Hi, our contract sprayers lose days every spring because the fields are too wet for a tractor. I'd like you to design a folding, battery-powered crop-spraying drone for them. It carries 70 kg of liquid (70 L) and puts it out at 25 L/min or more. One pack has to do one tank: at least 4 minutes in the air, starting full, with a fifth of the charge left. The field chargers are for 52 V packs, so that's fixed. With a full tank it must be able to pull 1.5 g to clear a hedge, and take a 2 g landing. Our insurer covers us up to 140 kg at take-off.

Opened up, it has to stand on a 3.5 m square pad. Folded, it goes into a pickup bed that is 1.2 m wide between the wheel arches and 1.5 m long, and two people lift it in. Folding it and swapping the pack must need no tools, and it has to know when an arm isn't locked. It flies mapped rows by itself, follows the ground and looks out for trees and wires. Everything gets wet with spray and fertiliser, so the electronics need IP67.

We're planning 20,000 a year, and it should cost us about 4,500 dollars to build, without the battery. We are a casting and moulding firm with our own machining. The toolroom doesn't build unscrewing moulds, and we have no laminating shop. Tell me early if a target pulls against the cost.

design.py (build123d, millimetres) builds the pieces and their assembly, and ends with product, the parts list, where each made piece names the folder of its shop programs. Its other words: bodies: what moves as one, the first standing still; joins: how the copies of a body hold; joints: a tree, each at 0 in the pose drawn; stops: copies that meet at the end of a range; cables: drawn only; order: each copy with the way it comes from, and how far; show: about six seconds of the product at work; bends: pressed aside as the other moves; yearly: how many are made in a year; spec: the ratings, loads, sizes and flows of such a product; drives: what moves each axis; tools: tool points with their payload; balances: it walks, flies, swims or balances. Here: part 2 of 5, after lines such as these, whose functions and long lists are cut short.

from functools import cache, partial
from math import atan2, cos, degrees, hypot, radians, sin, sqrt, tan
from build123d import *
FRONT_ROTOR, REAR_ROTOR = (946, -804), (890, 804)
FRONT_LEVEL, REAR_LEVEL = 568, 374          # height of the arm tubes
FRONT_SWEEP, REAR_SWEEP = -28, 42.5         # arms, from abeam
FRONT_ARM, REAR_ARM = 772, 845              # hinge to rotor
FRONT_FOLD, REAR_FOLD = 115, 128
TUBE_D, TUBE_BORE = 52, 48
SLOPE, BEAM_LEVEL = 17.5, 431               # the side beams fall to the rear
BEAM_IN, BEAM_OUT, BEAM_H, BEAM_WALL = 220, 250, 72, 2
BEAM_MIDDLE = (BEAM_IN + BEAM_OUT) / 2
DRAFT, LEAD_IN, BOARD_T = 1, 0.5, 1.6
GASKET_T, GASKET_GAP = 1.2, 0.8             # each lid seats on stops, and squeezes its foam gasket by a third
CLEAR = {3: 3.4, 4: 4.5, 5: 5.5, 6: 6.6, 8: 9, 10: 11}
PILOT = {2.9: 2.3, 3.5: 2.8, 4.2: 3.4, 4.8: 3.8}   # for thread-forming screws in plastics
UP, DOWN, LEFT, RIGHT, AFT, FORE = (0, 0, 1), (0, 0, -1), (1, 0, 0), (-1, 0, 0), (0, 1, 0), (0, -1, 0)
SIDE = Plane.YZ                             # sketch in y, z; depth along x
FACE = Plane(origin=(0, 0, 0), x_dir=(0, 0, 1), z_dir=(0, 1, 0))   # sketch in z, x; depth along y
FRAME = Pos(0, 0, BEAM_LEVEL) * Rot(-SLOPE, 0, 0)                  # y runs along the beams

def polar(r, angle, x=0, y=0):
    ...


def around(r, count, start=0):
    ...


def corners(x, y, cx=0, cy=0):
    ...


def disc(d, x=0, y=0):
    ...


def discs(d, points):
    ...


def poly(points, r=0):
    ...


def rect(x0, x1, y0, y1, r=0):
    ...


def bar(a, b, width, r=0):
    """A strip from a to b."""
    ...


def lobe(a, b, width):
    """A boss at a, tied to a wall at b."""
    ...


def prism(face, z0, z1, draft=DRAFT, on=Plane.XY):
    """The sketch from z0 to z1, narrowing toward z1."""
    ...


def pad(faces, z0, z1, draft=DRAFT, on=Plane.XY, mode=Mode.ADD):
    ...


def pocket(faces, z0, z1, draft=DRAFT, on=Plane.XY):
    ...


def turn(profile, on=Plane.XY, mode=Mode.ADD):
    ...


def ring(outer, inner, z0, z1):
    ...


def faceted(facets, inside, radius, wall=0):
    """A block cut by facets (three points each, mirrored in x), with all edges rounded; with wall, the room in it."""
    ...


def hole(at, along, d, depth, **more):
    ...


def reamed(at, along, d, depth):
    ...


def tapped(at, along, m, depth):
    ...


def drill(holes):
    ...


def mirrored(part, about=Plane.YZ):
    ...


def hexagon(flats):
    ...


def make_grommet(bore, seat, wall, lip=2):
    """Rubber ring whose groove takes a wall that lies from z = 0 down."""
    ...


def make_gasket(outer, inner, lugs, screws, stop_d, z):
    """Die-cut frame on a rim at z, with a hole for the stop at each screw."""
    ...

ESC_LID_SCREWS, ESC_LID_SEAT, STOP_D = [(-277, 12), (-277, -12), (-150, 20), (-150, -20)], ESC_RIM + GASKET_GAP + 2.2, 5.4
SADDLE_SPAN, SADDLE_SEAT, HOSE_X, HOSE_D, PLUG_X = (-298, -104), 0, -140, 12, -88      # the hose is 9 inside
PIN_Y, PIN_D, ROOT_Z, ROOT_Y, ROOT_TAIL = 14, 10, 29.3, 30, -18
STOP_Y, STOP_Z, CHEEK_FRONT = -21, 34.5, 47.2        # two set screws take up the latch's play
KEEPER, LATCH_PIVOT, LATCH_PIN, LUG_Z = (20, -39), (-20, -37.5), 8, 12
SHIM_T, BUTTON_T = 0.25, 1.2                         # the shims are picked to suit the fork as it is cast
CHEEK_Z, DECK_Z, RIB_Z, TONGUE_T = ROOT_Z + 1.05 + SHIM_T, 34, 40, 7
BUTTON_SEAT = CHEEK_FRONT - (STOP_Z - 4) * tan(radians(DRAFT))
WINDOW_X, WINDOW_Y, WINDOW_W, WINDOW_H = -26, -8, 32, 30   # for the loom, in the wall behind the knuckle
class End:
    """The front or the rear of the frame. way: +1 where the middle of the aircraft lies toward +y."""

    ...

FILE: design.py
FRONT = End("Front", FRONT_ROTOR, FRONT_LEVEL, FRONT_SWEEP, FRONT_ARM, FRONT_FOLD, 1, -463, -412, -386,
            [(-375, 576), (-372, 532), (-345, 555), (-318, 545), (-312, 512)], [(-343, 522), (-366, 556)], 54, (208, -410), [(182, -398), (186, -432), (234, -401)])
REAR = End("Rear", REAR_ROTOR, REAR_LEVEL, REAR_SWEEP, REAR_ARM, REAR_FOLD, -1, 244, 190, 178,
           [(167, 403), (167, 352), (108, 421), (126, 366)], [(146, 409), (146, 358)], 84, (202, 222), [(200, 191), (172, 202), (170, 228)])
RTK_AT, RTK_SEAT, RTK_STUD, JACK_Z = (217, -415), 610.7, 13, 21
REAR_PORTS, REAR_PORT_Y = (-88, 0, 88), 206
REAR_CELLS, REAR_RADAR_SCREWS = [(125, 216), (-125, 216)], [(24, 226), (-24, 226)]
HUB_BOARD, HUB_BOARD_SCREW, HUB_BOARD_Z = (240, 40, 3), (114, 15), -25
HUB_TOP_FACE, HUB_ROW, HUB_FEED, HUB_TRUNK, HUB_ARM, HUB_LEAD = HUB_BOARD_Z + HUB_BOARD[2], 10, 9, 26, 43, 6.5
HUB_TERMINALS = [(x, s * HUB_ROW) for s in (1, -1) for x in (s * HUB_TRUNK, HUB_ARM, -HUB_ARM)]
HUB_WINDOW, HUB_TRAY_SCREW, HUB_TRAY_T, FEED_PORT = (121, 20.8), (126.5, 15.5), 2.6, 18   # each board drops out through the floor on its tray
AVIONICS_FEET = [(18, -452), (-18, -452), (20, -426), (-20, -426)]
PORT_X, PORT_D, LEAD_PORT_D, LOOM_PORT_D, BEAM_PORTS = 138, 18, 10, 25, (-185, 6)   # holes for leads and hoses


def both(points):
    return points + [(-x, y) for x, y in reversed(points)]


def port_sides(end):
    return (-1,) if end is FRONT else (1, -1)


def tray_screws(end):
    return corners(*HUB_TRAY_SCREW, 0, end.middle)


def make_board_tray(port):
    """Closes the window in a cross member's floor."""
    (x, y), low = HUB_TRAY_SCREW, -DECK_Z - HUB_TRAY_T
    with BuildPart() as tray:
        pad([rect(-x + 1, x - 1, -23.4, 23.4, 3)] + [lobe((u, v), (u * 0.9, v), 9.4) for u, v in corners(x, y)], -DECK_Z, low)
        pad([rect(-110, 110, s * 18.2, s * (HUB_WINDOW[1] - 0.4)) for s in (1, -1)], -DECK_Z, -CHEEK_Z)
        pad(discs(7, corners(*HUB_BOARD_SCREW)), -DECK_Z, HUB_BOARD_Z)
        pocket(discs(PILOT[2.9], corners(*HUB_BOARD_SCREW)), HUB_BOARD_Z, -DECK_Z, 0.5)
        pocket(discs(CLEAR[4], corners(x, y)) + [rect(-FEED_PORT, FEED_PORT, -FEED_PORT, FEED_PORT, 7)] * port, -DECK_Z, low, 0)
    return tray.part


def make_feed_grommet():
    """Slit."""
    low = -DECK_Z - HUB_TRAY_T
    with BuildPart() as grommet:
        pad(rect(-FEED_PORT, FEED_PORT, -FEED_PORT, FEED_PORT, 7), -DECK_Z, low, 0)
        pad(rect(-FEED_PORT - 2, FEED_PORT + 2, -FEED_PORT - 2, FEED_PORT + 2, 9), low, low - 1.5, 0)
        pad(rect(-FEED_PORT - 1.5, FEED_PORT + 1.5, -12, 12, 2), -DECK_Z, 1.5 - DECK_Z, 0)
        pocket(discs(11.4, corners(HUB_FEED, HUB_ROW)) + [disc(4)], 2 - DECK_Z, low - 2, 0)
    return grommet.part


FRONT_ROD, ROD_STUD = (146, -420), 6
DOWEL_D, SPRING_PIN, LEG_BOSS = 4, 6, 13                # two dowels line up the halves' hinge bores
DOWEL_DEPTH, DOWEL_SLOT = 8, (4.8, 4.04)                # the upper half takes the right dowel in a slot that points at the left one


def make_arm_sensor():
    with BuildPart() as sensor:
        turn([(0, -7), (3, -7), (3, 0), (4, 0), (4, 5), (0, 5)])
    return sensor.part


def make_rest_button():
    """Hardened."""
    with BuildPart() as button:
        turn([(0, -4), (1.7, -4), (2.01, -3.6), (2.01, 0), (4, 0), (4, BUTTON_T), (0, BUTTON_T)])
    return button.part


def make_window_liner():
    """Rubber frame that the halves of a cross member hold between them."""
    y, z = WINDOW_W / 2, WINDOW_H / 2
    with BuildPart() as liner:
        pad(rect(0.4 - y, y - 0.4, -z, z, 1), -6.6, 0.3, 0, SIDE)
        pad(rect(-y - 1, y + 1, -z - 1.5, z + 1.5, 2), 0.3, 1.5, 0, SIDE)
        pad(rect(2 - y, y - 2, -z - 1.5, z + 1.5), -6.6, -5.2, 0, SIDE)
        pocket(rect(1.6 - y, y - 1.6, 1.4 - z, z - 1.4, 3), -7, 2, 0, SIDE)
    return liner.part


def make_antenna_jack():
    """Sprung coaxial contact under the antenna's stud, on a pigtail."""
    with BuildPart() as jack:
        pad(disc(8), 0, RTK_SEAT - RTK_STUD - FRONT_LEVEL - JACK_Z, 0)
        pad(hexagon(11), 0, -3, 0)
    return jack.part


def cross_holes(end, s):
    """s: +1 the upper half, -1 the lower."""
    inward, outward = (0, 0, -s), (0, 0, s)
    holes = [reamed((x, y, s * RIB_Z), inward, PIN_D, 13) for x, y in both([end.at(0, PIN_Y)])]
    holes += [hole((x, y, s * LUG_Z), inward, LATCH_PIN + 0.1, 15) for x, y in both([end.at(*LATCH_PIVOT)])]
    for k, (y, z) in ((k, p) for k in (1, -1) for p in end.bolts if (p[1] - end.level) * s > 0):
        at, along = (k * BEAM_IN, y, z - end.level), (-k, 0, 0)
        holes.append(tapped(at, along, 6, TONGUE_T + 2) if (y, z) == HANDLE_FOOT else hole(at, along, CLEAR[8], 10))
    holes += [hole((k * BEAM_IN, y, z - end.level), (-k, 0, 0), SPRING_PIN, 10) for k in (1, -1) for y, z in end.pins if (z - end.level) * s > 0]
    left, right = ((x, y, 0) for x, y in both([end.dowel]))
    holes.append(reamed(left, outward, DOWEL_D, DOWEL_DEPTH))
    holes.append(hole(right, outward, DOWEL_D - 0.2, DOWEL_DEPTH) if s > 0 else reamed(right, outward, DOWEL_D, DOWEL_DEPTH))
    holes += [reamed((x, y, s * STOP_Z), (*polar(-1, a), 0), 4, 5) for (x, y), a in zip(both([end.at(BUTTON_SEAT, STOP_Y)]), (end.sweep, 180 - end.sweep))]
    if s > 0:
        holes += [hole((x, y, 0), outward, CLEAR[5], 10) for x, y in both(end.screws)]
        if end is FRONT:
            holes += [tapped((x, y, RTK_SEAT - end.level), inward, 8, RTK_SEAT - end.level - JACK_Z + 3) for x, y in both([RTK_AT])]
            return holes + [tapped((x, y, DECK_Z), inward, 4, 12) for x, y in AVIONICS_FEET] + [hole((0, end.middle, RIB_Z + 4), inward, LOOM_PORT_D, 16)]
        holes += [tapped((x, y, DECK_Z), inward, 4, 12) for x, y in REAR_RADAR_SCREWS] + [hole((x, REAR_PORT_Y, DECK_Z), inward, LEAD_PORT_D if x else PORT_D, 6) for x in REAR_PORTS]
        return holes + [tapped((x, y, DECK_Z), inward, 6, 13) for x, y in REAR_CELLS]
    holes += [tapped((x, y, 0), outward, 5, 21) for x, y in both(end.screws)] + [tapped((x, y, -DECK_Z), inward, 6, LEG_BOSS + 2) for x, y in both(end.leg_bolts)]
    holes += [hole((k * PORT_X, end.middle, -DECK_Z), inward, PORT_D, 6) for k in port_sides(end)]
    holes += [tapped((x, y, -DECK_Z), inward, 5, 10) for x, y in both([FRONT_ROD]) if end is FRONT]
    return holes + [tapped((x, y, -DECK_Z), inward, 4, 10) for x, y in tray_screws(end)]


@cache
def make_cross_member(end, s, machined=True):
    """Half of a hollow cross member, with a hinge cheek, a latch lug and a tongue for the beam at each end."""
    at, g, anvil = end.at, end.way, CHEEK_FRONT - DECK_Z * tan(radians(DRAFT))
    cheek = [at(-30, -ROOT_Y), at(CHEEK_FRONT, -ROOT_Y), at(CHEEK_FRONT, PIN_Y), at(44, 31), at(36, 38), at(-5, 38)]
    outline = [(200, end.outer), *cheek, (BEAM_OUT, end.beam), (176, end.beam), (168, end.inner)]
    inside = [(199, end.outer + g * 3.5), at(-31, -25), at(-29.5, 13), (246.5, end.beam - g * 3.5), (178.5, end.beam - g * 3.5), (170.5, end.inner - g * 3.5)]
    sweep = [at(WINDOW_X, -33), at(60, -33), at(60, 60), (275, end.beam + g * 8), (BEAM_OUT + 1.5, end.beam + g * 8), at(WINDOW_X, PIN_Y)]
    flip = lambda points, k: [(k * x, y) for x, y in points]
    with BuildPart() as half:
        pad(poly(both(outline)), 0, s * DECK_Z)
        pocket([poly(flip(sweep, k)) for k in (1, -1)], 0, s * CHEEK_Z)
        for k in (1, -1):
            pin, lug, neck = flip([at(0, PIN_Y), at(*LATCH_PIVOT), at(-46, LATCH_PIVOT[1])], k)
            edge = flip([at(-22, -27), at(44.4, -27), at(44.4, PIN_Y), at(41, 29), at(34, 35), at(-8, 35), at(-22, 24)], k)
            pad([disc(14.4, *lug), bar(neck, lug, 7.5)], 0, s * LUG_Z)
            pocket(disc(LATCH_PIN - 0.8, *lug), s * LUG_Z, 0, 1.5)
            pad(poly(flip([at(x, STOP_Y + y) for x, y in ((38.5, -4.5), (anvil, -4.5), (anvil, 4.5), (38.5, 4.5))], k)), s * DECK_Z, s * (STOP_Z + 4))
            pad([bar(a, b, 3.2) for a, b in zip(edge, edge[1:] + edge[:1])] + discs(3.6, edge), s * DECK_Z, s * (RIB_Z + 1), 3)
            pad([bar(pin, p, 2.8) for p in (edge[0], edge[1], edge[3], edge[6])] + [disc(19, *pin)], s * DECK_Z, s * RIB_Z, 3)
        pocket(poly(both(inside)), 0, s * CHEEK_Z)
        pocket([bar(*flip([at(WINDOW_X - 10, WINDOW_Y), at(WINDOW_X + 6, WINDOW_Y)], k), WINDOW_W) for k in (1, -1)], 0, s * WINDOW_H / 2, 2)
        pocket([rect(k * (BEAM_IN + 3), k * (BEAM_OUT - 4), end.beam - 6, end.beam + 6) for k in (1, -1)], 0, s * 22, 2)
        add(tongues(end, s))
        screws, walls = both(end.screws), both([(x, y + g * (7.5 if abs(y - end.beam) < 10 else -8.5)) for x, y in end.screws])
        pad([lobe(p, wall, 15.6 if s > 0 else 11.6) for p, wall in zip(screws, walls)], s * CHEEK_Z, 0)
        pad([lobe(p, (p[0], end.outer + g * 1.5), 8.4) for p in both([end.dowel])], s * CHEEK_Z, 0)
        if s > 0:
            pocket(discs(10.4, screws), DECK_Z, 7)
            if end is FRONT:
                pad(discs(16, both([RTK_AT])), DECK_Z, RTK_SEAT - end.level, 3)
                pad(discs(16, both([RTK_AT])), CHEEK_Z, JACK_Z, 3)
                pad(discs(8.4, AVIONICS_FEET), CHEEK_Z, 25, 3)
                pocket(discs(6.2, both([RTK_AT])), RTK_SEAT - end.level, JACK_Z, 1.5)
            else:
                pad(discs(13, REAR_CELLS) + discs(8.4, REAR_RADAR_SCREWS), CHEEK_Z, 24, 3)
                pocket(discs(4.6, REAR_CELLS), DECK_Z, 24, 2)
        else:
            pocket(discs(7.4, screws), -DECK_Z, -19)
            pocket(discs(3.8, screws), 0, -14, 1.5)
            pad(discs(8.6, tray_screws(end)), -CHEEK_Z, 7.5 - DECK_Z, 3)
            tied = both(end.leg_bolts[:1]) if end is FRONT else []
            pad([lobe(p, (p[0] * 1.005, end.beam - 1.8), 13) if p in tied else disc(13, *p) for p in both(end.leg_bolts)], -CHEEK_Z, LEG_BOSS - DECK_Z, 2)
            pocket(discs(4.6, both(end.leg_bolts)), -DECK_Z, LEG_BOSS - DECK_Z, 1.5)
            pocket(rect(-HUB_WINDOW[0], HUB_WINDOW[0], end.middle - HUB_WINDOW[1], end.middle + HUB_WINDOW[1], 1), -CHEEK_Z, -DECK_Z)
            if end is FRONT:
                pad(discs(10, both([FRONT_ROD])), -CHEEK_Z, ROD_STUD + 1 - DECK_Z, 3)
        if machined:
            drill(cross_holes(end, s))
            if s > 0:
                with BuildSketch(), Locations((-end.dowel[0], end.dowel[1])):
                    SlotOverall(*DOWEL_SLOT)
                extrude(amount=DOWEL_DEPTH, mode=Mode.SUBTRACT)
    return half.part


def beam_level(y):
    return BEAM_LEVEL - y * tan(radians(SLOPE))


def tongue_face(y, z):
    """Where a head bears on the tongue's drafted inner face."""
    return BEAM_IN - TONGUE_T + (abs(z - (FRONT if y < 0 else REAR).level) - 5) * tan(radians(DRAFT))


def tongues(end, s):
    """The plates that lie against the beams' inner faces, parted like the halves."""
    g, y0 = end.way, end.beam - end.way * 2
    y1, high = y0 + g * (end.tongue if s > 0 else 88), (BEAM_H / 2 - 2) / cos(radians(SLOPE))
    top, low = (lambda y: beam_level(y) + high - end.level), (lambda y: beam_level(y) - high - end.level)
    band = prism(poly([(y0, low(y0)), (y1, low(y1)), (y1, top(y1)), (y0, top(y0))]), -BEAM_IN, BEAM_IN, 0, SIDE)
    return [(prism(rect(k * (BEAM_IN - TONGUE_T), k * (BEAM_IN + 5), y0, y1 - g), 0, s * 90) & band).solid() for k in (1, -1)]


# ---------------------------------------------------------------- side beams and what they carry
HANDLE_BOLTS, HANDLE_T, SLEEVE_D = [(-140, 488), (-104, 474)], 4.5, 10
HANDLE_FOOT = FRONT.bolts[3]
# Four M8 at 13 kN and two spring pins hold each corner, on bare faces, against the 270 N m of a rear rotor at 1.6 g
BEAM_BOLTS, BEAM_PINS = [p for p in FRONT.bolts + REAR.bolts if p != HANDLE_FOOT], FRONT.pins + REAR.pins
RIVET_NUT, CLINCH_NUT = (7, 10), (10.5, 15, 5.5)         # M5: hole and length as set; M8: hole, diameter and height
LOW_CLIP_Y, LOW_CLIP_SCREWS = -22, (461, 438)
GUIDE_Y, GUIDE_SCREWS = -338, [(229, -352), (229, -324)]
TRAY_SCREWS = [(BEAM_MIDDLE, -338), (BEAM_MIDDLE, -300)]
WEDGE_X, WEDGE_Y, WEDGE_SCREWS = 214, 118, [(230, 88), (230, 126)]
HOSE_CLIPS, VALVE_Y, COAX_X = (-36, 126), -158, 230     # clips and valve along the beam, coax across it


def on_beam(y, z):
    """A place in the side view, as sizes along and across the beam."""
    return polar(hypot(y, z - BEAM_LEVEL), degrees(atan2(z - BEAM_LEVEL, y)) + SLOPE)


def beam_nuts(k):
    """Place and way in of each rivet nut; k: +1 the left beam, -1 the right."""
    half = BEAM_H / 2
    nuts = [((k * BEAM_OUT, *on_beam(LOW_CLIP_Y, z)), (-k, 0, 0)) for z in LOW_CLIP_SCREWS] + [((k * x, y, half), DOWN) for x, y in GUIDE_SCREWS + WEDGE_SCREWS]
    return nuts + [((k * x, y, -half), UP) for x, y in TRAY_SCREWS + [(BEAM_MIDDLE, y) for y in (*HOSE_CLIPS, VALVE_Y)]]


def make_clinch_nut():
    """Pressed in from inside the beam, whose wall lies from z = 0 down."""
    shank, d, high = CLINCH_NUT
    with BuildPart() as nut:
        turn([(4, -1.4), (shank / 2, -1.4), (shank / 2, 0), (d / 2, 0), (d / 2, high), (4, high)])
    return nut.part


def beam_ports(k):
    return [((k * BEAM_IN, BEAM_PORTS[0], -4), (k, 0, 0)), ((k * COAX_X, BEAM_PORTS[1], -BEAM_H / 2), UP)]


def beam_holes(k):
    holes = [hole((k * BEAM_OUT, *on_beam(*p)), (-k, 0, 0), d, depth) for p in HANDLE_BOLTS + [HANDLE_FOOT] for d, depth in ((SLEEVE_D + 0.1, 4), (CLEAR[6], 33))]
    holes += [hole((k * BEAM_IN, *on_beam(*p)), (k, 0, 0), d, 4) for points, d in ((BEAM_BOLTS, CLINCH_NUT[0]), (BEAM_PINS, SPRING_PIN)) for p in points]
    return holes + [hole(at, along, RIVET_NUT[0], 5) for at, along in beam_nuts(k)] + [hole(at, along, LEAD_PORT_D, 5) for at, along in beam_ports(k)]


BEAM_ENDS = [(end.beam + end.way * 0.3) / cos(radians(SLOPE)) for end in (FRONT, REAR)]


def make_beam(k):
    lean, half = tan(radians(SLOPE)) * BEAM_H, BEAM_H / 2
    with BuildPart() as beam:
        pad(rect(-half, half, k * BEAM_IN, k * BEAM_OUT, 3), -500, 300, 0, FACE)
        pocket(rect(BEAM_WALL - half, half - BEAM_WALL, k * (BEAM_IN + BEAM_WALL), k * (BEAM_OUT - BEAM_WALL), 1), -500, 300, 0, FACE)
        front, rear = BEAM_ENDS
        pad(poly([(front + lean, -BEAM_H), (rear + lean, -BEAM_H), (rear - lean, BEAM_H), (front - lean, BEAM_H)]), -300, 300, 0, SIDE, Mode.INTERSECT)
        drill(beam_holes(k))
    return beam.part


HIGH_CLIP_Y, HIGH_CLIP_SCREWS, CLIP_W_Y, CLIP_R, ROD_OFFSET, ROD_SEAT = -108, (580, 556), 28, 30, 12, -33.4


@cache
def make_left_handle():
    """Carrying handle; its plate lies on the beam's outer face."""
    face, above = BEAM_OUT + HANDLE_T, lambda y: beam_level(y) + 40
    outline = poly([(-340, 540), (-308, 530), (-290, 560), (-276, 606), (-166, 610), (-162, 480), (-95, 460), (-52, 470), (-52, 490), (-90, 545), (-92, 608),
                    (-135, 628), (-296, 623), (-318, 585)], 3)
    with BuildPart() as handle:
        pad(outline, face, BEAM_OUT, on=SIDE)
        pad([bar((-292, 620.5), (-137, 625.3), 3.6), bar((-162, 625.6), (-160, above(-160)), 3.6), bar((-137, 625.3), (-128, above(-128)), 3.6)], BEAM_OUT + 1, 205, on=SIDE)
        pad(poly([(-160, above(-160) + 22), (-200, above(-200) - 2), (-160, above(-160) - 2)]), face, BEAM_OUT, on=SIDE)
        pad([bar((-292, 620.5), (-299, 588), 3.2), bar((-278, 620), (-289, above(-289) + 4), 3.2)], BEAM_OUT + 1, 240, on=SIDE)
        pad([disc(10, HIGH_CLIP_Y, z) for z in HIGH_CLIP_SCREWS], BEAM_OUT, 242, on=SIDE)
        pocket([disc(PILOT[4.8], HIGH_CLIP_Y, z) for z in HIGH_CLIP_SCREWS], face, 242, 0, SIDE)
        pocket(discs(CLEAR[6], HANDLE_BOLTS + [HANDLE_FOOT]), face, BEAM_OUT, 0, SIDE)
    return handle.part


def make_right_handle():
    return mirrored(make_left_handle())


def folded_x(end, y):
    """Where the folded left arm's axis crosses y."""
    (px, py), heading = end.at(0, PIN_Y), radians(end.sweep + end.way * end.fold)
    return px + PIN_Y / abs(sin(heading)) + (y - py) / tan(heading)


def make_clip(centre, struts, seats=()):
    """A C for the folded tube, on struts; sketched in height and x, about the middle of its width."""
    z, x = centre
    with BuildPart() as clip:
        for s in (1, -1):
            run = dict(z0=0, z1=s * CLIP_W_Y / 2, on=FACE)
            pad([bar(a, b, 3.8) for a, b in struts] + discs(4.2, {p for strut in struts for p in strut}) + [disc(2 * CLIP_R + 8, z, x), *seats], **run)
            pad([bar((z + k * 29, x + 13), (z + k * 31, x + 23), 4.2) for k in (1, -1)], **run)
        for s in (1, -1):
            turn([(0, 0), (CLIP_R, 0), (CLIP_R + 0.3, s * CLIP_W_Y / 2), (0, s * CLIP_W_Y / 2)], Plane((x, 0, z), z_dir=AFT), Mode.SUBTRACT)
        pocket(poly([(0, z - 26.5), (15, z - 26.8), (15, z + 26.8), (0, z + 26.5), (-15, z + 26.8), (-15, z - 26.8)]), x, x + 60, 0, SIDE)
    return clip.part


HIGH_CLIP_X = folded_x(FRONT, HIGH_CLIP_Y) + CLIP_R - TUBE_D / 2 - 0.8
LOW_CLIP_X = folded_x(REAR, LOW_CLIP_Y) + CLIP_R - TUBE_D / 2 - 1.2
HIGH_CLIP_HOLES = [hole((BEAM_OUT + HANDLE_T, 0, z), LEFT, 5, 5) for z in HIGH_CLIP_SCREWS] + [hole((HIGH_CLIP_X, 0, z), RIGHT, 10, HIGH_CLIP_X - BEAM_OUT - HANDLE_T - 8) for z in HIGH_CLIP_SCREWS]

LOW_CLIP_HOLES = [hole((BEAM_OUT, 0, z), LEFT, CLEAR[5], 5) for z in LOW_CLIP_SCREWS] + [tapped((LOW_CLIP_X - ROD_OFFSET, 0, REAR_LEVEL + ROD_SEAT), UP, 5, 10)]


def make_high_clip(machined=True):
    x, z = BEAM_OUT + HANDLE_T + 2.1, FRONT_LEVEL
    with BuildPart() as clip:
        add(make_clip((z, HIGH_CLIP_X), [((z - 40, x), (z + 42, x)), ((z + 42, x), (z + 32, HIGH_CLIP_X)), ((z - 40, x), (z - 32, HIGH_CLIP_X)), ((z, x), (z, HIGH_CLIP_X - 31))]))
        if machined:
            drill(HIGH_CLIP_HOLES)
    return clip.part


def make_low_clip(machined=True):
    x, z = BEAM_OUT + 2.1, REAR_LEVEL
    with BuildPart() as clip:
        add(make_clip((z, LOW_CLIP_X), [((z + 96, x), (z + 34, x)), ((z + 34, x), (z + 2, LOW_CLIP_X - 32)), ((z + 54, x), (z + 32, LOW_CLIP_X - 4))],
                      [rect(z + ROD_SEAT, z - 26, LOW_CLIP_X - ROD_OFFSET - 4, LOW_CLIP_X - ROD_OFFSET + 6)]))
        if machined:
            drill(LOW_CLIP_HOLES)
    return clip.part


def make_clip_pad():
    """As it lies in the mouth of a clip, whose middle is the origin."""
    with BuildPart() as strip:
        turn(ring(2 * CLIP_R, 2 * CLIP_R - 10, -10, 10), FACE)
        pad(poly([(0, 0), polar(40, 2), polar(40, 17)]), -10, 10, 0, FACE, Mode.INTERSECT)
    return strip.part


def make_rod_antenna():
    """Hangs from z = 0."""
    with BuildPart() as rod:
        turn([(0, ROD_STUD), (2.5, ROD_STUD), (2.5, 0), (4.5, 0), (4.5, -9.5), (3.2, -11.5), (3.2, -85.5), (2, -87.5), (0, -87.5)])
    return rod.part


# ---------------------------------------------------------------- landing gear
LEG_D, LEG_WALL, LEG_BEND, LEG_FLOOR, SOCKET_L = 25, 1.5, 50, 17, 76
LEG_CORNERS = [(281, -511, LEG_FLOOR), (281, -386, LEG_FLOOR), (272, -286, 100), (272, 172, 96), (279, 262, LEG_FLOOR), (279, 372, LEG_FLOOR), (262, 382, 150)]
SHOES, SHOE_L = [(281, -427), (279, 303)], 42
TEE_LEVEL, SOCKET_FLOOR, SOCKET_HALF = 278, 24, 18.5


def leg_frame(end, k=1):
    """Origin where the leg's axis meets the cross member, z up the leg, x level."""
    top, low = Vector(k * end.leg[0], end.leg[1], end.level - DECK_Z), Vector(LEG_CORNERS[0 if end is FRONT else -1])
    axis = (top - Vector(k * low.X, low.Y, low.Z)).normalized()
    return Plane(top, x_dir=Vector(UP).cross(axis).normalized() * k, z_dir=axis)


def leg_path(k):
    tops = [tuple(leg_frame(end, k).from_local_coords((0, 0, -SOCKET_FLOOR))) for end in (FRONT, REAR)]
    return [tops[0], *((k * x, y, z) for x, y, z in LEG_CORNERS), tops[1]]


def tee_frame(k):
    """Origin where leg and crossbar meet; x along the crossbar toward the middle, y up."""
    leg = leg_frame(FRONT, k)
    origin = leg.origin - leg.z_dir * (leg.origin.Z - TEE_LEVEL) / leg.z_dir.Z
    return Plane(origin, x_dir=(-k, 0, 0), z_dir=Vector(-k, 0, 0).cross(leg.z_dir))


SOCKET_BOLT, SOCKET_FLAT = -58, SOCKET_HALF - 1.45


def leg_holes(k):
    holes = []
    for end in (FRONT, REAR):
        leg = leg_frame(end, k)
        holes.append(hole(leg.from_local_coords((-14, 0, SOCKET_BOLT)), leg.x_dir, CLEAR[5], 30))
    tee = tee_frame(k)
    return holes + [hole(tee.from_local_coords((0, 0, 14)), -tee.z_dir, CLEAR[4], 30)]


def make_leg(k):
    """One bent tube from the front socket to the rear one."""
    points = leg_path(k)
    with BuildPart() as leg:
        with BuildLine() as path:
            FilletPolyline(*points, radius=LEG_BEND)
        with BuildSketch(Plane(points[0], z_dir=Vector(points[1]) - Vector(points[0]))):
            Circle(LEG_D / 2)
            Circle(LEG_D / 2 - LEG_WALL, mode=Mode.SUBTRACT)
        sweep(path=path.wire())
        drill(leg_holes(k))
    return leg.part


SOCKET_FLANGE = 7.5


def socket_deck(end, k=1):
    """The cross member's underside, as the socket sees it."""
    leg = leg_frame(end, k)
    return Plane((0, 0, 0), x_dir=LEFT, z_dir=leg.to_local_coords(leg.origin + Vector(UP)))


def socket_holes(end, k):
    leg, up = leg_frame(end, k), socket_deck(end, k).z_dir
    holes = [hole(leg.to_local_coords(Vector(k * x, y, leg.origin.Z)), -up, CLEAR[6], SOCKET_FLANGE + 0.5) for x, y in end.leg_bolts]
    return holes + [reamed((0, 0, -SOCKET_L), UP, LEG_D + 0.05, SOCKET_L - SOCKET_FLOOR), hole((-19, 0, SOCKET_BOLT), LEFT, CLEAR[5], 40)]


def make_leg_socket(end, k, machined=True):
    """Screwed on from below, so that a leg comes off with its two sockets. Origin and axes as leg_frame."""
    leg, deck = leg_frame(end, k), socket_deck(end, k)
    seats = [leg.to_local_coords(Vector(k * x, y, leg.origin.Z - SOCKET_FLANGE / 2)) for x, y in end.leg_bolts]
    with BuildPart() as socket:
        pad(Face(Wire.make_polygon([(p.X, p.Y) for p in seats] + [(0, 0)] * (end is REAR)).offset_2d(10.5)), 40, -40)
        split(bisect_by=deck.offset(-SOCKET_FLANGE), keep=Keep.TOP)
        pad(rect(-SOCKET_HALF, SOCKET_HALF, -SOCKET_HALF, SOCKET_HALF, 14), 30, -SOCKET_L)
        split(bisect_by=deck, keep=Keep.BOTTOM)
        pocket(disc(LEG_D - 0.8), -SOCKET_L, -SOCKET_FLOOR)
        pocket(disc(LEG_D + 5), 30, 3 - SOCKET_FLOOR)
        pocket(disc(LEG_D - 6), -SOCKET_FLOOR, 3 - SOCKET_FLOOR, 3)
        if machined:
            drill(socket_holes(end, k))
    return socket.part


TEE_LEAN = degrees(atan2(leg_frame(FRONT).z_dir.X, hypot(leg_frame(FRONT).z_dir.Y, leg_frame(FRONT).z_dir.Z)))
TEE_PINS = [(0, 0), (44, 0)]                            # bolts through the leg and through the crossbar
TEE_SCREWS, TEE_BRANCH, TEE_RUN, TEE_GAP, TEE_EAR = [(31, 20.5), (27, -20.5)], 58, 42, 0.3, 4.5


@cache
def make_tee_half(s):
    """One shell of a tee; s says on which side of the joint it lies."""
    up = polar(1, 90 + TEE_LEAN)
    run, branch, along = Plane((0, 0, 0), z_dir=(*up, 0)), SIDE, lambda x, y: polar(x, TEE_LEAN, *polar(y, 90 + TEE_LEAN))
    with BuildPart() as tee:
        pad(disc(LEG_D + 7), -50, 50, 0, run)
        pad(disc(LEG_D + 6.2), 0, 70, 0, branch)
        pad(poly([along(8, 38), along(22, 38), (54, 12), (54, -12), along(22, -38), along(8, -38)]), 0, s * TEE_EAR, 2)
        pad(discs(10, TEE_PINS), 0, s * 16.5, 2)
        pad(poly([along(-30, -TEE_RUN), along(26, -TEE_RUN), (TEE_BRANCH, -20), (TEE_BRANCH, 20), along(26, TEE_RUN), along(-30, TEE_RUN)]), s * TEE_GAP, s * 20, mode=Mode.INTERSECT)
        pocket(disc(LEG_D), -60, 60, 0, run)
        pocket(disc(LEG_D), 0, 70, 0, branch)
        pocket(discs(CLEAR[4], TEE_SCREWS + TEE_PINS), 0, s * 20, 0)
    return tee.part


CROSSBAR_HALF = tee_frame(1).origin.X - 15
CROSSBAR_SCREWS = (-136, -64, 64, 136)
CROSSBAR_HOLES = [hole((x, -14, 0), AFT, d, depth) for x in CROSSBAR_SCREWS for d, depth in ((6.1, 5), (CLEAR[4], 30))]
CROSSBAR_HOLES += [hole(Vector(k * (CROSSBAR_HALF + 15 - TEE_PINS[1][0]), 0, 0) + tee_frame(1).z_dir * 14, -tee_frame(1).z_dir, CLEAR[4], 30) for k in (1, -1)]


def make_crossbar():
    with BuildPart() as crossbar:
        turn(ring(LEG_D, LEG_D - 2 * LEG_WALL, -CROSSBAR_HALF, CROSSBAR_HALF), SIDE)
        drill(CROSSBAR_HOLES)
    return crossbar.part


SHOE_SCREW, SHOE_EAR, SHOE_SLIT = 21.5, 4.8, 0.8


def shoe_core(s, reach):
    """The bore and the slit of a shoe, from its middle outward."""
    slit = poly([(0, -SHOE_SLIT), (s * reach, -SHOE_SLIT - reach / 100), (s * reach, SHOE_SLIT + reach / 100), (0, SHOE_SLIT)])
    return prism(disc(LEG_D), 0, s * reach, -0.6, FACE).fuse(prism(slit, 0, 40, 0, Plane((0, 0, 0), x_dir=AFT, z_dir=UP)))


def make_shoe():
    """Slit wear sleeve; origin on the tube's axis."""
    half = SHOE_L / 2
    side = lambda w: poly([(w - half, 6), (half - w, 6), (half - w, 16 - w / 2), (10 - w / 2, 30 - w), (w / 2 - 10, 30 - w), (w - half, 16 - w / 2)])
    with BuildPart() as shoe:
        for s in (1, -1):
            pad(side(0), 0, s * 14, on=SIDE)
            pocket(side(3), s * 14, s * SHOE_EAR, on=SIDE)
            add(prism(disc(2 * LEG_FLOOR), -30, 30, 0, FACE) & prism(rect(-half - 0.5, half + 0.5, -20, 20), 0, s * 20, on=SIDE))
        add([shoe_core(s, SHOE_L) for s in (1, -1)], mode=Mode.SUBTRACT)
        for s in (1, -1):
            pocket(disc(CLEAR[4], 0, SHOE_SCREW), s * SHOE_EAR, 0, on=SIDE)
    return shoe.part


def make_ground_radar():
    """Bought in its case, with the bracket that lies behind the crossbar."""
    with BuildPart() as radar:
        pad(rect(-76, -22, -46, 46, 8), -12, 12, 0, FACE)
        fillet(radar.faces().sort_by(Axis.Y)[0].edges(), 3)
        pocket((rect(-77, -21, -47, 47) - rect(-75.2, -22.8, -45.2, 45.2, 7.2)).face(), 1, 2, 0, FACE)
        pad(poly([(-24, -44), (-24, 44), (-13, 52), (-13, -52)]), -8, 12, 0, FACE)
        pad(poly([(-30, -44), (-30, 44), (-8, 72), (8, 72), (8, -72), (-8, -72)]), LEG_D / 2, 19, 0, FACE)
        pad(rect(-30, -14, -44, 44), 11, 13, 0, FACE)
        pocket([disc(4, 0, x) for x in (64, -64)], LEG_D / 2, 19, 0, FACE)
    return radar.part


def make_compass():
    """Behind the crossbar, away from the heavy leads"""
    with BuildPart() as compass:
        pad(rect(-9, 5, -13, 13, 2), LEG_D / 2, 19, 0, FACE)
        pocket(disc(4), LEG_D / 2, 19, 0, FACE)
    return compass.part


def make_hose_clip():
    """Origin on the beam's underside; the hose runs along y."""
    with BuildPart() as clip:
        pad(rect(-7, 22, -7, 7, 2), 0, -2, 0)
        pad(disc(HOSE_D + 5, -13, 16), -7, 7, 0, FACE)
        pad(rect(12, 20, -7, 7), 0, -8, 0)
        pocket(disc(HOSE_D + 1, -13, 16), -7, 7, 0, FACE)
        pocket(disc(CLEAR[5]), 0, -2, 0)
    return clip.part


def make_valve(k):
    """Shut-off valve with push-in couplings, placed like the hose clip."""
    with BuildPart() as valve:
        pad(rect(-7 * k, 21 * k, -9, 9, 2), 0, -2, 0)
        pad(rect(11 * k, 20 * k, -8, 8), -1, -8, 0)
        turn([(4, -100), (0, -100), (0, -104), (8, -104), (11, -100), (11, -84), (7, -82), (7, -40), (10.5, -38), (10.5, -24), (7, -22), (7, 14), (9, 14), (9, 32), (4, 32)], Plane((16 * k, 0, -13), z_dir=AFT))
        pad(disc(18, -92, -13), 21 * k, 34 * k, 0, SIDE)
        pad(disc(15, -92, -13), 10 * k, -4 * k, 0, SIDE)
        pocket(disc(8, -92, -13), 16 * k, -4 * k, 0, SIDE)
        pocket(disc(CLEAR[5]), 0, -2, 0)
    return valve.part


# ---------------------------------------------------------------- nose; sizes as in the aircraft
BEAK, CHIN, BROW, CROWN, CHEEK, JAW = (42, -604, 587), (62, -548, 494), (84, -545, 681), (85, -412, 683), (135, -470, 631), (121, -487, 503)   # the top rises to the rear
WING_Z = 612.2
NOSE_WALL, NOSE_EDGE, NOSE_RIM = 2.4, 7, -417           # the rim is measured along the beams
RADAR_Y, RADAR_D, RADAR_FOOT, RADAR_SEAM, RADAR_TOP = -490, 114, 698, 838, 880
AVIONICS_FLOOR, AVIONICS_RIM, AVIONICS_TOP = FRONT_LEVEL + DECK_Z, 643, 650
AVIONICS_LID, AVIONICS_DECK = AVIONICS_RIM + GASKET_GAP, AVIONICS_RIM + GASKET_GAP + 3


def level(a, b):
    """A facet that runs straight across, through two points."""
    return a, (a[0] - 10, *a[1:]), b


NOSE_BACK = level((0, -340, 0), (0, -340, 1))
NOSE_FACETS = [level(BEAK, BROW), level(BROW, CROWN), level(BEAK, CHIN), level(CHIN, (62, -430, 474)), (BROW, CROWN, CHEEK), (BEAK, BROW, JAW), (CHIN, JAW, (132, -420, 492)),
               (CHEEK, JAW, (142, -400, 630)), NOSE_BACK]
WING_FRONT, WING_UNDER = ((135, -474, 630), (122, -484, 503), (225, -470, 604)), ((122, -484, 504), (225, -470, 523), (122, -400, 500))
WING_FACETS = [level((0, -470, WING_Z), (0, -380, WING_Z + 2)), WING_FRONT, ((222, -470, 600), (222, -470, 520), (246, -392, 600)), WING_UNDER,
               level((0, -500, 512), (0, -400, 508)), level((0, -345, 0), (0, -345, 1))]
SLOPE_FACETS = [((135, -472, 631), (135, -400, 633), (195, -472, 610)), ((135, -473, 630), (122, -483, 503), (225, -469, 604)), level((0, -470, 640), (0, -400, 642)),
                ((215, -470, 600), (215, -470, 520), (218, -400, 600)), level((0, -500, 570), (0, -400, 568)), level((0, -350, 0), (0, -350, 1))]
CHIN_FRAME = Plane((0, -500, CHIN[2] - 48 * 20 / 118), x_dir=LEFT, z_dir=(0, 20, 118))   # the facet under the chin, z inward
CHIN_SCREWS = [(18, 6), (-18, 6)]


def cheek_frame():
    """On the right cheek; z outward, x level."""
    a, b, c = (Vector(-p[0], *p[1:]) for p in (BEAK, BROW, JAW))
    normal = (b - a).cross(c - a).normalized()
    normal *= -1 if normal.Y > 0 else 1
    return Plane(a * 0.14 + b * 0.46 + c * 0.4, x_dir=Vector(UP).cross(normal).normalized(), z_dir=normal)


HOOD_SCREWS = [(0, 15), (0, -15)]


@cache
def nose_body(wall=0):
    """The beak between two wings, with a sunk channel along each edge of the brow."""
    beak = partial(faceted, NOSE_FACETS, (0, -470, 580), NOSE_EDGE)
    with BuildPart() as body:
        add([beak(wall), faceted(WING_FACETS, (0, -430, 570), NOSE_EDGE, wall), faceted(SLOPE_FACETS, (0, -430, 600), NOSE_EDGE, wall)])
        for k in (1, -1):
            channel = bar((597 - wall, k * 55), (673 + wall, k * 88), 10 + 3 * wall)
            add(prism(channel, -620, -500, 1, FACE).cut(beak(wall + 3.5)), mode=Mode.SUBTRACT)
    return body.part


def nose_holes():
    cheek = cheek_frame()
    holes = [hole(cheek.from_local_coords((x, y, 0)), -cheek.z_dir, d, 5) for (x, y), d in [(p, 4) for p in HOOD_SCREWS] + [((16, 0), 8)]]
    holes += [hole(CHIN_FRAME.from_local_coords((x, y, 0)), CHIN_FRAME.z_dir, d, 5) for (x, y), d in [(p, 4) for p in CHIN_SCREWS] + [((0, 10), 8)]]
    return holes + [hole((x, y, WING_Z + 3), DOWN, CLEAR[8], 6) for x, y in both([RTK_AT])]


@cache
def make_nose_cover(machined=True):
    """Slides over the front cross member from ahead."""
    with BuildPart() as cover:
        add(nose_body())
        add(nose_body(NOSE_WALL), mode=Mode.SUBTRACT)
        split(bisect_by=Plane(FRAME * Plane((0, NOSE_RIM, 0), z_dir=AFT).location), keep=Keep.BOTTOM)
        split(bisect_by=Plane((0, -386, 610), z_dir=(0, 7, 2)), keep=Keep.BOTTOM)
        for k in (1, -1):
            pocket(rect(450, 610.8, k * 164, k * 270), -370, -456, on=FACE)
            pocket(rect(530, 606.4, k * 196, k * 270), -370, -480, on=FACE)
            pocket(rect(450, 525, k * (FRONT_ROD[0] - 8), k * (FRONT_ROD[0] + 8)), -370, -430, on=FACE)
        pocket(rect(450, 500, -46, 46), -370, -456, on=FACE)
        pocket(disc(80, 0, RADAR_Y), 695, 660)
        if machined:
            drill(nose_holes())
    return cover.part


AVIONICS_LID_SCREWS, AVIONICS_VENT = corners(45.4, 47.4, 0, -470), (-28, -440)
DAMPER_Z, DAMPER_H, LINK_X, LINK_Y = AVIONICS_FLOOR + 9, 8, (25, 40.5), (-450, -424)
FLIGHT_BOARD, FLIGHT_BOARD_AT = (76, 64, BOARD_T), (0, -484, DAMPER_Z + DAMPER_H)
FLIGHT_BOARD_SCREW, NOSE_LEADS, NOSE_LEAD_Z, NOSE_PLUG_L = (32, 26), (-12, 12), 632, 26
FLIGHT_BOARD_SCREWS = corners(*FLIGHT_BOARD_SCREW, *FLIGHT_BOARD_AT[:2])
COLLAR_SCREWS, CORE_SCREWS = [(x, y + RADAR_Y) for x, y in around(25, 3, 90)], around(45, 3, 30)
AVIONICS_CASE_HOLES = ([hole((x, y, AVIONICS_FLOOR), UP, CLEAR[4], 5) for x, y in AVIONICS_FEET] + [tapped((x, y, AVIONICS_RIM), DOWN, 3, 8) for x, y in AVIONICS_LID_SCREWS]
                       + [tapped((x, y, DAMPER_Z), DOWN, 3, 6) for x, y in FLIGHT_BOARD_SCREWS]
                       + [hole((0, FRONT.middle, AVIONICS_FLOOR), UP, LOOM_PORT_D, 5)] + [hole((x, -522, NOSE_LEAD_Z), AFT, 8.1, 5) for x in NOSE_LEADS])
AVIONICS_LID_HOLES = ([hole((x, y, AVIONICS_RIM), UP, CLEAR[3], 6) for x, y in AVIONICS_LID_SCREWS] + [tapped((x, y, AVIONICS_TOP), DOWN, 4, 8.5) for x, y in COLLAR_SCREWS]
                      + [hole((0, RADAR_Y, AVIONICS_LID), UP, LEAD_PORT_D, 6), hole((*AVIONICS_VENT, AVIONICS_LID), UP, 4, 5)])


def avionics_outline(inset=0):
    return rect(inset - 50, 50 - inset, inset - 522, -418 - inset, 6 - 0.8 * inset)


def avionics_posts():
    return [rect(i * 41, i * 48, j * 43 - 470, j * 50 - 470, 2.5) for i, j in corners(1, 1)]


def make_avionics_case(machined=True):
    """Holds the flight board and the link module, and carries the radar"""
    with BuildPart() as case:
        pad(avionics_outline(), AVIONICS_RIM, AVIONICS_FLOOR)
        pocket(avionics_outline(2.5), AVIONICS_RIM, AVIONICS_FLOOR + 2.5, 1.5)
        pad(avionics_posts(), AVIONICS_FLOOR + 2, AVIONICS_RIM, 0.7)
        pad(discs(7.6, FLIGHT_BOARD_SCREWS), AVIONICS_FLOOR + 2, DAMPER_Z, 2)
        if machined:
            drill(AVIONICS_CASE_HOLES)
    return case.part


def make_avionics_lid(machined=True):
    """Its threads are blind, and a membrane lets the barometer breathe."""
    with BuildPart() as lid:
        pad(avionics_outline(), AVIONICS_LID, AVIONICS_DECK)
        pad(discs(STOP_D, AVIONICS_LID_SCREWS), AVIONICS_LID, AVIONICS_RIM)
        pad(discs(8.6, COLLAR_SCREWS), AVIONICS_LID, AVIONICS_TOP - 13, 3)
        pad(discs(9.4, COLLAR_SCREWS), AVIONICS_DECK, AVIONICS_TOP, 3)
        pad([bar(a, b, 2.5) for a, b in zip(COLLAR_SCREWS, COLLAR_SCREWS[1:] + COLLAR_SCREWS[:1])], AVIONICS_DECK, AVIONICS_TOP - 0.5, 3)
        if machined:
            drill(AVIONICS_LID_HOLES)
    return lid.part


def make_avionics_gasket():
    return make_gasket(avionics_outline(), avionics_outline(2.5), avionics_posts(), AVIONICS_LID_SCREWS, STOP_D, AVIONICS_RIM)


GLAND_HOLES = {k: [(k * x, y) for x, y in (polar(7, a) for a in (-60, 0, 60))] for k in (1, -1)}


def make_loom_gland():
    """Slit."""
    with BuildPart() as gland:
        add(make_grommet(5, LOOM_PORT_D, DECK_Z - CHEEK_Z + 2.5, 1.5))
        pocket(discs(2, GLAND_HOLES[1] + GLAND_HOLES[-1]), 2, -10, 0)
    return gland.part


def make_damper():
    """Keeps the rotors' shaking from the gyroscopes"""
    with BuildPart() as damper:
        turn([(0, -5), (1.5, -5), (1.5, 0), (4, 0), (4, 2), (3.2, DAMPER_H / 2), (4, DAMPER_H - 2), (4, DAMPER_H), (1.5, DAMPER_H), (1.5, DAMPER_H - 5.5), (0, DAMPER_H - 5.5)])
    return damper.part


def make_link_module():
    """Sends the pilot camera's picture and takes the pilot's commands, through the four rod antennas."""
    with BuildPart() as link:
        pad(rect(*LINK_X, *LINK_Y, 1.5), AVIONICS_FLOOR + 2.5, AVIONICS_FLOOR + 33, 0)
    return link.part


def make_nose_plug():
    """Sealed panel connector, whose shoulder is at z = 0"""
    with BuildPart() as plug:
        turn([(0, -5), (4, -5), (4, 0), (5.5, 0), (5.5, 3), (4, 3), (4, 7), (5, 7), (5, 20), (3, NOSE_PLUG_L), (0, NOSE_PLUG_L)])
    return plug.part


RADAR = Plane((0, RADAR_Y, 0))
RADOME_SCREWS, RADOME_SCREW_Z = (65, 115), RADAR_FOOT + 6
RADAR_COLLAR_HOLES = [hole((*polar(56, a, 0, RADAR_Y), RADOME_SCREW_Z), (*polar(-1, a), 0), PILOT[2.9], 10) for a in RADOME_SCREWS]
RADOME_HOLES = [hole((*polar(58, a), RADOME_SCREW_Z), (*polar(-1, a), 0), CLEAR[3], 5) for a in RADOME_SCREWS]
LENSES, LENS_Z = (270, 30, 150), 866
RADAR_CAP_HOLES = [hole((*polar(57, a), LENS_Z), (*polar(-1, a), 0), 11, 8) for a in LENSES]


def make_radar_collar(machined=True):
    """Its skirt follows the nose; its cup reaches down to the avionics lid."""
    top = RADAR_FOOT
    with BuildPart() as collar:
        turn([(58, top), (61, top - 1.5), (62.5, top - 10), (66, top - 16), (68, 640), (65.6, 640), (63.7, top - 16.6), (60.2, top - 10.6), (58.8, top - 2.6), (50, top - 2.6), (50, top)], RADAR)
        add(faceted(NOSE_FACETS, (0, -470, 580), NOSE_EDGE, -0.3), mode=Mode.SUBTRACT)
        turn([(8, AVIONICS_TOP), (36, AVIONICS_TOP), (37, top - 2.6), (51, top - 2.6), (54.1, top - 1), (53.9, top + 12), (51.8, top + 12), (51.5, top), (34.6, top), (33.6, AVIONICS_TOP + 3), (8, AVIONICS_TOP + 3)], RADAR)
        pad([lobe(polar(50.4, a), polar(54.55, a), 6.4) for a in RADOME_SCREWS] + [bar(polar(53, 270), polar(54.6, 270), 4)], top - 1, top + 11, 0.5, RADAR)
        pad(discs(7, CORE_SCREWS), top - 2, top - 12, on=RADAR)
        pocket(discs(PILOT[3.5], CORE_SCREWS), top, top - 12, 0, RADAR)
        pocket(discs(CLEAR[4], COLLAR_SCREWS), AVIONICS_TOP + 3, AVIONICS_TOP, 0)
        if machined:
            drill(RADAR_COLLAR_HOLES)
    return collar.part


def make_radar_core():
    """The scanning radar under the radome"""
    with BuildPart() as core:
        turn([(0, RADAR_FOOT), (38, RADAR_FOOT), (38, RADAR_FOOT + 30), (10, RADAR_FOOT + 30), (10, RADAR_FOOT + 36), (0, RADAR_FOOT + 36)])
        pad([lobe(p, (0, 0), 10) for p in CORE_SCREWS], RADAR_FOOT, RADAR_FOOT + 3, 0)
        pad(rect(-38, 38, -12, 12, 3), RADAR_FOOT + 36, RADAR_SEAM - 6, 0)
        pocket(discs(4, CORE_SCREWS), RADAR_FOOT + 3, RADAR_FOOT, 0)
    return core.part


def make_radome(machined=True):
    r = RADAR_D / 2
    with BuildPart() as radome:
        turn([(r + 0.4, RADAR_FOOT), (r - 0.9, RADAR_SEAM), (r - 3.5, RADAR_SEAM), (r - 2.2, RADAR_FOOT)])
        if machined:
            drill(RADOME_HOLES)
    return radome.part


def make_radar_cap(machined=True):
    """A brow stands out of its shoulder round each lens."""
    r, low, top = RADAR_D / 2 - 0.4, RADAR_SEAM, RADAR_TOP
    with BuildPart() as cap:
        turn([(r - 3.2, low - 4), (r - 3.15, low), (r - 0.8, low), (r, low + 0.8), (r - 0.4, top - 16), (r - 2, top - 11), (47, top - 1.5), (44, top), (0, top + 1), (0, top - 1.4), (43.5, top - 2.4),
              (45.6, top - 3.5), (r - 4.9, top - 12.8), (r - 4.4, low - 4)])
        with BuildPart():
            pad([(disc(2 * r - 0.9) & bar(polar(44, a), polar(60, a), 16)).face() for a in LENSES], top - 16, top - 5)
            turn([(0, top - 17), (r - 4.8, top - 17), (r - 4.8, top - 12.8), (45.7, top - 3.5), (0, top - 3.5)], mode=Mode.SUBTRACT)
        pocket([(disc(2 * r - 9.9) & bar(polar(40, a), polar(60, a), 11.6)).face() for a in LENSES], top - 16, top - 7.6)
        if machined:
            drill(RADAR_CAP_HOLES)
    return cap.part


def make_fisheye():
    """Looks along +z from the wall that it sits in."""
    with BuildPart() as camera:
        turn([(0, -16), (5.45, -16), (5.45, 0), (7, 0), (7, 2.5), (5, 3), (3, 5), (0, 5.6)])
    return camera.part


RTK_TOP, MAST_TOP, WING_TOP = 702, 667, WING_Z + (RTK_AT[1] + 470) / 45


def make_rtk_mast():
    """Origin on the floor under it; its foot follows the wing's fall."""
    with BuildPart() as mast:
        turn([(24.5, WING_TOP - 1), (21.5, MAST_TOP - 2), (19.6, MAST_TOP), (17.8, MAST_TOP), (17.7, MAST_TOP - 4), (4.5, MAST_TOP - 4), (4.5, MAST_TOP - 6.5), (19.4, MAST_TOP - 6.5), (22.2, WING_TOP - 1)])
        split(bisect_by=Plane((0, 0, WING_TOP + 0.01), z_dir=(0, -1, 45)), keep=Keep.TOP)
    return mast.part


def make_rtk_antenna():
    """Its hollow M8 stud holds mast and nose cover down."""
    with BuildPart() as antenna:
        turn([(2, RTK_SEAT - RTK_STUD), (4, RTK_SEAT - RTK_STUD), (4, MAST_TOP - 4), (17.5, MAST_TOP - 4), (17.5, RTK_TOP - 2), (15.5, RTK_TOP), (0, RTK_TOP), (0, MAST_TOP), (2, MAST_TOP)])
    return antenna.part


HOOD_L = 50


def make_sensor_hood():
    """On the right cheek, for the ranging sensor."""
    with BuildPart() as hood:
        pad(rect(-33, 33, -30, 30, 5), HOOD_L, 0)
        pocket(rect(-30.6, 30.6, -27.6, 27.6, 3), HOOD_L, 2.4)
        pad(discs(7.5, HOOD_SCREWS), 2, 11)
        pocket(discs(PILOT[3.5], HOOD_SCREWS) + [disc(8, 16, 0)], 0, 11, 0)
    return hood.part


def make_ranging_sensor():
    with BuildPart() as sensor:
        pad(rect(-30.55, 30.55, -27.55, 27.55, 3), HOOD_L, 16)
        pad(rect(-33, 33, -30, 30, 5), HOOD_L, HOOD_L + 9, 12)
        pad(disc(40), HOOD_L + 9, HOOD_L + 15, 35)
    return sensor.part


CAMERA_AT, CAMERA_TILT = (0, -40, -21), (-15, 100)      # in CHIN_FRAME


def make_chin_pod():
    """Origin on the facet under the chin."""
    outline = lambda w: poly([(-34 + w, -46 + w), (34 - w, -46 + w), (44 - w, 42 - w), (w - 44, 42 - w)], 10 - w)
    with BuildPart() as pod:
        pad(outline(0), 0, -26, 12)
        pocket(outline(2.3), 0, -23.7, 12)
        pad(discs(7.8, CHIN_SCREWS), -24, 0)
        pocket(discs(PILOT[3.5] + 0.2, CHIN_SCREWS), 0, -23, 0.5)
        pocket(rect(-17.2, 17.2, -52, -24), -26, -4)
    return pod.part


def make_gimbal():
    """The fork of the pilot camera, with its servo; origin on the tilt axis."""
    with BuildPart() as fork:
        pad([rect(k * 12, k * 16.8, -7, 15) for k in (1, -1)], -8, 16.5, 0)
        pad(rect(-16.8, 16.8, -2, 15), 13, 16.5, 0)
        pocket(disc(4.1), -17, 17, 0, SIDE)
    return fork.part


def make_pilot_camera():
    with BuildPart() as camera:
        Sphere(11)
        pad(disc(4), -16.5, 16.5, 0, SIDE)
        pad(disc(11), 0, -13, 0, FACE)
    return camera.part


# ---------------------------------------------------------------- battery; x across, y from its middle along the beams, z square to them
PACK_X, PACK_Y, PACK_LOW, PACK_RIM, PACK_DECK = 165, 74, -75, 112, 132
PACK_SCREWS, PACK_WALL, PACK_SEAT, TRAY_Y = corners(PACK_X - 7, PACK_Y - 7), 2.8, PACK_RIM + 4.5, (-34, 54)
CASE_RIM, CASE_DRAFT, FIN_H, FIN_PITCH, PACK_STOP_D = PACK_RIM - GASKET_GAP, 0.7, 3, 20, 7
RAIL_X, RAIL_Y, RAIL_LOW = PACK_X + 7, (14, 20.5), -50   # the rails narrow downward, and wedge the pack to 0.3 in the guides
GRIP_Y, GRIP_SCREWS, LOCK_Z, BUTTON_Y, PACK_VENT_Y = -6, corners(122, 10, 0, -6), 121, -44, 52
SOCKET_X, SOCKET_Y, SOCKET_H, SOCKET_LEAD_IN, SOCKET_SEAT = 37, 11, 17, 2.5, PACK_LOW - 11
SOCKET_SCREWS = [(SOCKET_X + 15, 0), (-SOCKET_X - 15, 0)]
BATTERY_CASE_HOLES = [tapped((x, y, CASE_RIM), DOWN, 4, 11) for x, y in PACK_SCREWS]
BATTERY_TOP_HOLES = [hole((k * (PACK_X + 1), 0, LOCK_Z), (-k, 0, 0), 8.1, 6) for k in (1, -1)]


def socket_outline(grow, r):
    return rect(-SOCKET_X - grow, SOCKET_X + grow, -SOCKET_Y - grow, SOCKET_Y + grow, r)


def make_battery_case(machined=True):
    """Finned tub that cools the cells."""
    flutes = lambda w: [rect(i * (PACK_X - 12.6 - w), i * (PACK_X + 9), j * (PACK_Y - 12.6 - w), j * (PACK_Y + 9), 4 + w) for i, j in corners(1, 1)]
    inner, groove = PACK_Y - FIN_H - PACK_WALL, PACK_Y - FIN_H - (CASE_RIM - PACK_LOW) * tan(radians(CASE_DRAFT))
    with BuildPart() as case:
        pad(rect(-PACK_X, PACK_X, -PACK_Y, PACK_Y, 8), CASE_RIM, PACK_LOW, CASE_DRAFT)
        pad([rect(i * (PACK_X - 9), i * RAIL_X, j * RAIL_Y[0], j * RAIL_Y[1]) for i, j in corners(1, 1)], CASE_RIM, RAIL_LOW, CASE_DRAFT)
        with BuildPart(mode=Mode.SUBTRACT):
            pad(rect(PACK_WALL - PACK_X, PACK_X - PACK_WALL, -inner, inner, 5), CASE_RIM, PACK_LOW + PACK_WALL, CASE_DRAFT)
            pocket(flutes(PACK_WALL), PACK_LOW, CASE_RIM, CASE_DRAFT)
        pocket(flutes(0), PACK_LOW, CASE_RIM - 9, CASE_DRAFT)
        pocket([rect(x - 8.5, x + 8.5, s * groove, s * (PACK_Y + 9)) for x in range(-7 * FIN_PITCH, 8 * FIN_PITCH, FIN_PITCH) for s in (1, -1)], PACK_LOW, CASE_RIM - 4, CASE_DRAFT)
        pocket(socket_outline(4.3, 3), PACK_LOW, PACK_LOW + PACK_WALL, 3)
        if machined:
            drill(BATTERY_CASE_HOLES)
    return case.part


def make_battery_gasket():
    return make_gasket(rect(-PACK_X, PACK_X, -PACK_Y, PACK_Y, 8), rect(2.6 - PACK_X, PACK_X - 2.6, 2.6 - PACK_Y, PACK_Y - 2.6, 5.4), discs(12.4, PACK_SCREWS), PACK_SCREWS, PACK_STOP_D, CASE_RIM)


def make_cell_stack():
    """Fourteen pouch cells under their management board."""
    top = PACK_RIM - 14
    half = PACK_Y - FIN_H - PACK_WALL - (CASE_RIM - top) * tan(radians(CASE_DRAFT)) - 0.1
    with BuildPart() as stack:
        pad(rect(-149, 149, -half, half), top, PACK_LOW + PACK_WALL, CASE_DRAFT)
        pocket([rect(-151, 151, y - 0.3, y + 0.3) for y in (9.4 * k for k in range(-6, 7))], top, top - 6, 0)
        pad(rect(-120, 120, -45, 45), top - 1, PACK_DECK - 12, 0)
        pad(socket_outline(4, 3), PACK_LOW + 3, PACK_LOW, 0)
        pocket(socket_outline(0, 2), PACK_LOW, PACK_LOW + SOCKET_H + 1, 0)
        pocket(socket_outline(SOCKET_LEAD_IN, 2 + SOCKET_LEAD_IN), PACK_LOW, PACK_LOW + SOCKET_LEAD_IN, 45)
    return stack.part


def make_lock_cup():
    """Takes the lock's pin, and keeps the top tight."""
    with BuildPart() as cup:
        turn([(0, -6), (4, -6), (4, 0), (3.2, 0), (2.8, -0.6), (2.8, -5), (0, -5)])
    return cup.part

def make_battery_top(machined=True):
    """With a bumper at each corner and the raised switch panel."""
    blocks = lambda w: [rect(i * (96 + w), i * (PACK_X - 16 - w), j * (30 + w), j * (PACK_Y - 2 - w), 6 - w) for i, j in corners(1, 1)]
    panel = lambda w: poly([(-58 + w, -71 + w), (58 - w, -71 + w), (90 - w, -24), (90 - w, 30 - w), (w - 90, 30 - w), (w - 90, -24)], 6 - w)
    with BuildPart() as top:
        pad(rect(-PACK_X, PACK_X, -PACK_Y, PACK_Y, 8), PACK_RIM, PACK_DECK)
        pad(blocks(0), PACK_DECK, PACK_DECK + 20, 8)
        pad(panel(0), PACK_DECK, PACK_DECK + 18, 8)
        pocket(rect(2.6 - PACK_X, PACK_X - 2.6, 2.6 - PACK_Y, PACK_Y - 2.6, 5.4), PACK_RIM, PACK_DECK - 2.6)
        pocket(blocks(2.3), PACK_DECK - 2.6, PACK_DECK + 17.4, 8)
        pocket(panel(2.3), PACK_DECK - 2.6, PACK_DECK + 15.4, 8)
        pad(discs(12.4, PACK_SCREWS), PACK_DECK - 1, PACK_RIM)
        pad(discs(PACK_STOP_D, PACK_SCREWS), PACK_RIM, CASE_RIM)
        pocket(discs(8.8, PACK_SCREWS), PACK_DECK, PACK_SEAT)
        pocket(discs(CLEAR[4], PACK_SCREWS), PACK_SEAT, CASE_RIM, 0)
        pocket([disc(3, x, y + PACK_VENT_Y) for x, y in around(3.2, 3, 90)], PACK_DECK, PACK_DECK - 2.6, 0)
        pocket(discs(CLEAR[4], GRIP_SCREWS) + [disc(12.4, 0, BUTTON_Y)], PACK_DECK + 20, PACK_DECK - 3, 0)
        pocket([rect(x - 1.2, x + 1.2, -74, -66) for x in range(-48, 49, 8)], PACK_DECK + 18, PACK_DECK + 16.8, 3)
        if machined:
            drill(BATTERY_TOP_HOLES)
    return top.part


def make_battery_grip():
    """An arch, cored from below."""
    arch = lambda w: poly([(PACK_DECK - 1, -140 + 1.4 * w), (184 - w, -84 + 0.4 * w), (184 - w, 84 - 0.4 * w), (PACK_DECK - 1, 140 - 1.4 * w)])
    with BuildPart() as grip:
        pad(rect(-139, 139, GRIP_Y - 20, GRIP_Y + 20), PACK_DECK, 186)
        pad(arch(0), -40, 40, 0, FACE, Mode.INTERSECT)
        with BuildPart(mode=Mode.SUBTRACT):
            pad(rect(-139, 139, GRIP_Y - 17, GRIP_Y + 17), PACK_DECK, 186)
            pad(arch(3), -40, 40, 0, FACE, Mode.INTERSECT)
        pocket(poly([(PACK_DECK - 1, -110), (172, -76), (172, 76), (PACK_DECK - 1, 110)]), -40, 40, 0, FACE)
        with BuildPart():
            pad(discs(9, GRIP_SCREWS), 160, PACK_DECK)
            pad(arch(1), -40, 40, 0, FACE, Mode.INTERSECT)
        pocket(discs(PILOT[4.2], GRIP_SCREWS), PACK_DECK, PACK_DECK + 11.5, 0.5)
    return grip.part


def make_power_button():
    with BuildPart() as button:
        turn([(0, -10), (6, -10), (6, 0), (7.5, 0), (7.5, 1.5), (5, 1.5), (5, 2.5), (0, 2.5)])
    return button.part


def make_battery_tray():
    """Hangs under the beams; origin as the battery's."""
    under, (y0, y1) = -BEAM_H / 2, TRAY_Y
    with BuildPart() as tray:
        pad(rect(-247, 247, y0, y1), under, PACK_LOW - 14)
        pad(tray_section(14), -60, 60, 0, FACE, Mode.INTERSECT)
        with BuildPart(mode=Mode.SUBTRACT):
            pad([rect(-260, 260, a, b) for a, b in ((y0 + 2.6, -20), (-17.5, 17.5), (20, y1 - 2.6))], PACK_LOW - 15, under)
            pocket(tray_section(3.5), -60, 60, 0, FACE)
        pocket(tray_section(0), -60, 60, 0, FACE)
        pocket([disc(CLEAR[5], k * x, y - GUIDE_Y) for x, y in TRAY_SCREWS for k in (1, -1)], under, under - 4, 0)
        pad(discs(9, SOCKET_SCREWS), PACK_LOW - 3, SOCKET_SEAT)
        pocket([socket_outline(1, 2)] + discs(PILOT[4.2], SOCKET_SCREWS), PACK_LOW, SOCKET_SEAT, 0.5)
    return tray.part


def tray_section(below):
    """All that lies above the tray's top face, taken lower by so much."""
    under = -BEAM_H / 2 - below
    side = [(under, 255), (under, 176 + below), (PACK_LOW - below, 166 + below)]
    return poly([(0, 255), *side, *((z, -x) for z, x in reversed(side)), (0, -255)])


def make_battery_socket():
    """Blade socket with the management board's signal pins, screwed under the tray's floor"""
    floor, top = SOCKET_SEAT, PACK_LOW + SOCKET_H
    with BuildPart() as socket:
        pad(rect(-SOCKET_X - 23, SOCKET_X + 23, -15, 15, 3), floor, floor - 4, 0)
        pad(socket_outline(4, 3), floor, floor - 17, 0)
        pad(socket_outline(-0.2, 4), floor, top - SOCKET_LEAD_IN, 0)
        pad(socket_outline(-0.2, 4), top - SOCKET_LEAD_IN, top, 45)
        pocket(discs(CLEAR[4], SOCKET_SCREWS), floor, floor - 4, 0)
    return socket.part


GUIDE_IN, GUIDE_OUT = PACK_X + 0.6, 202
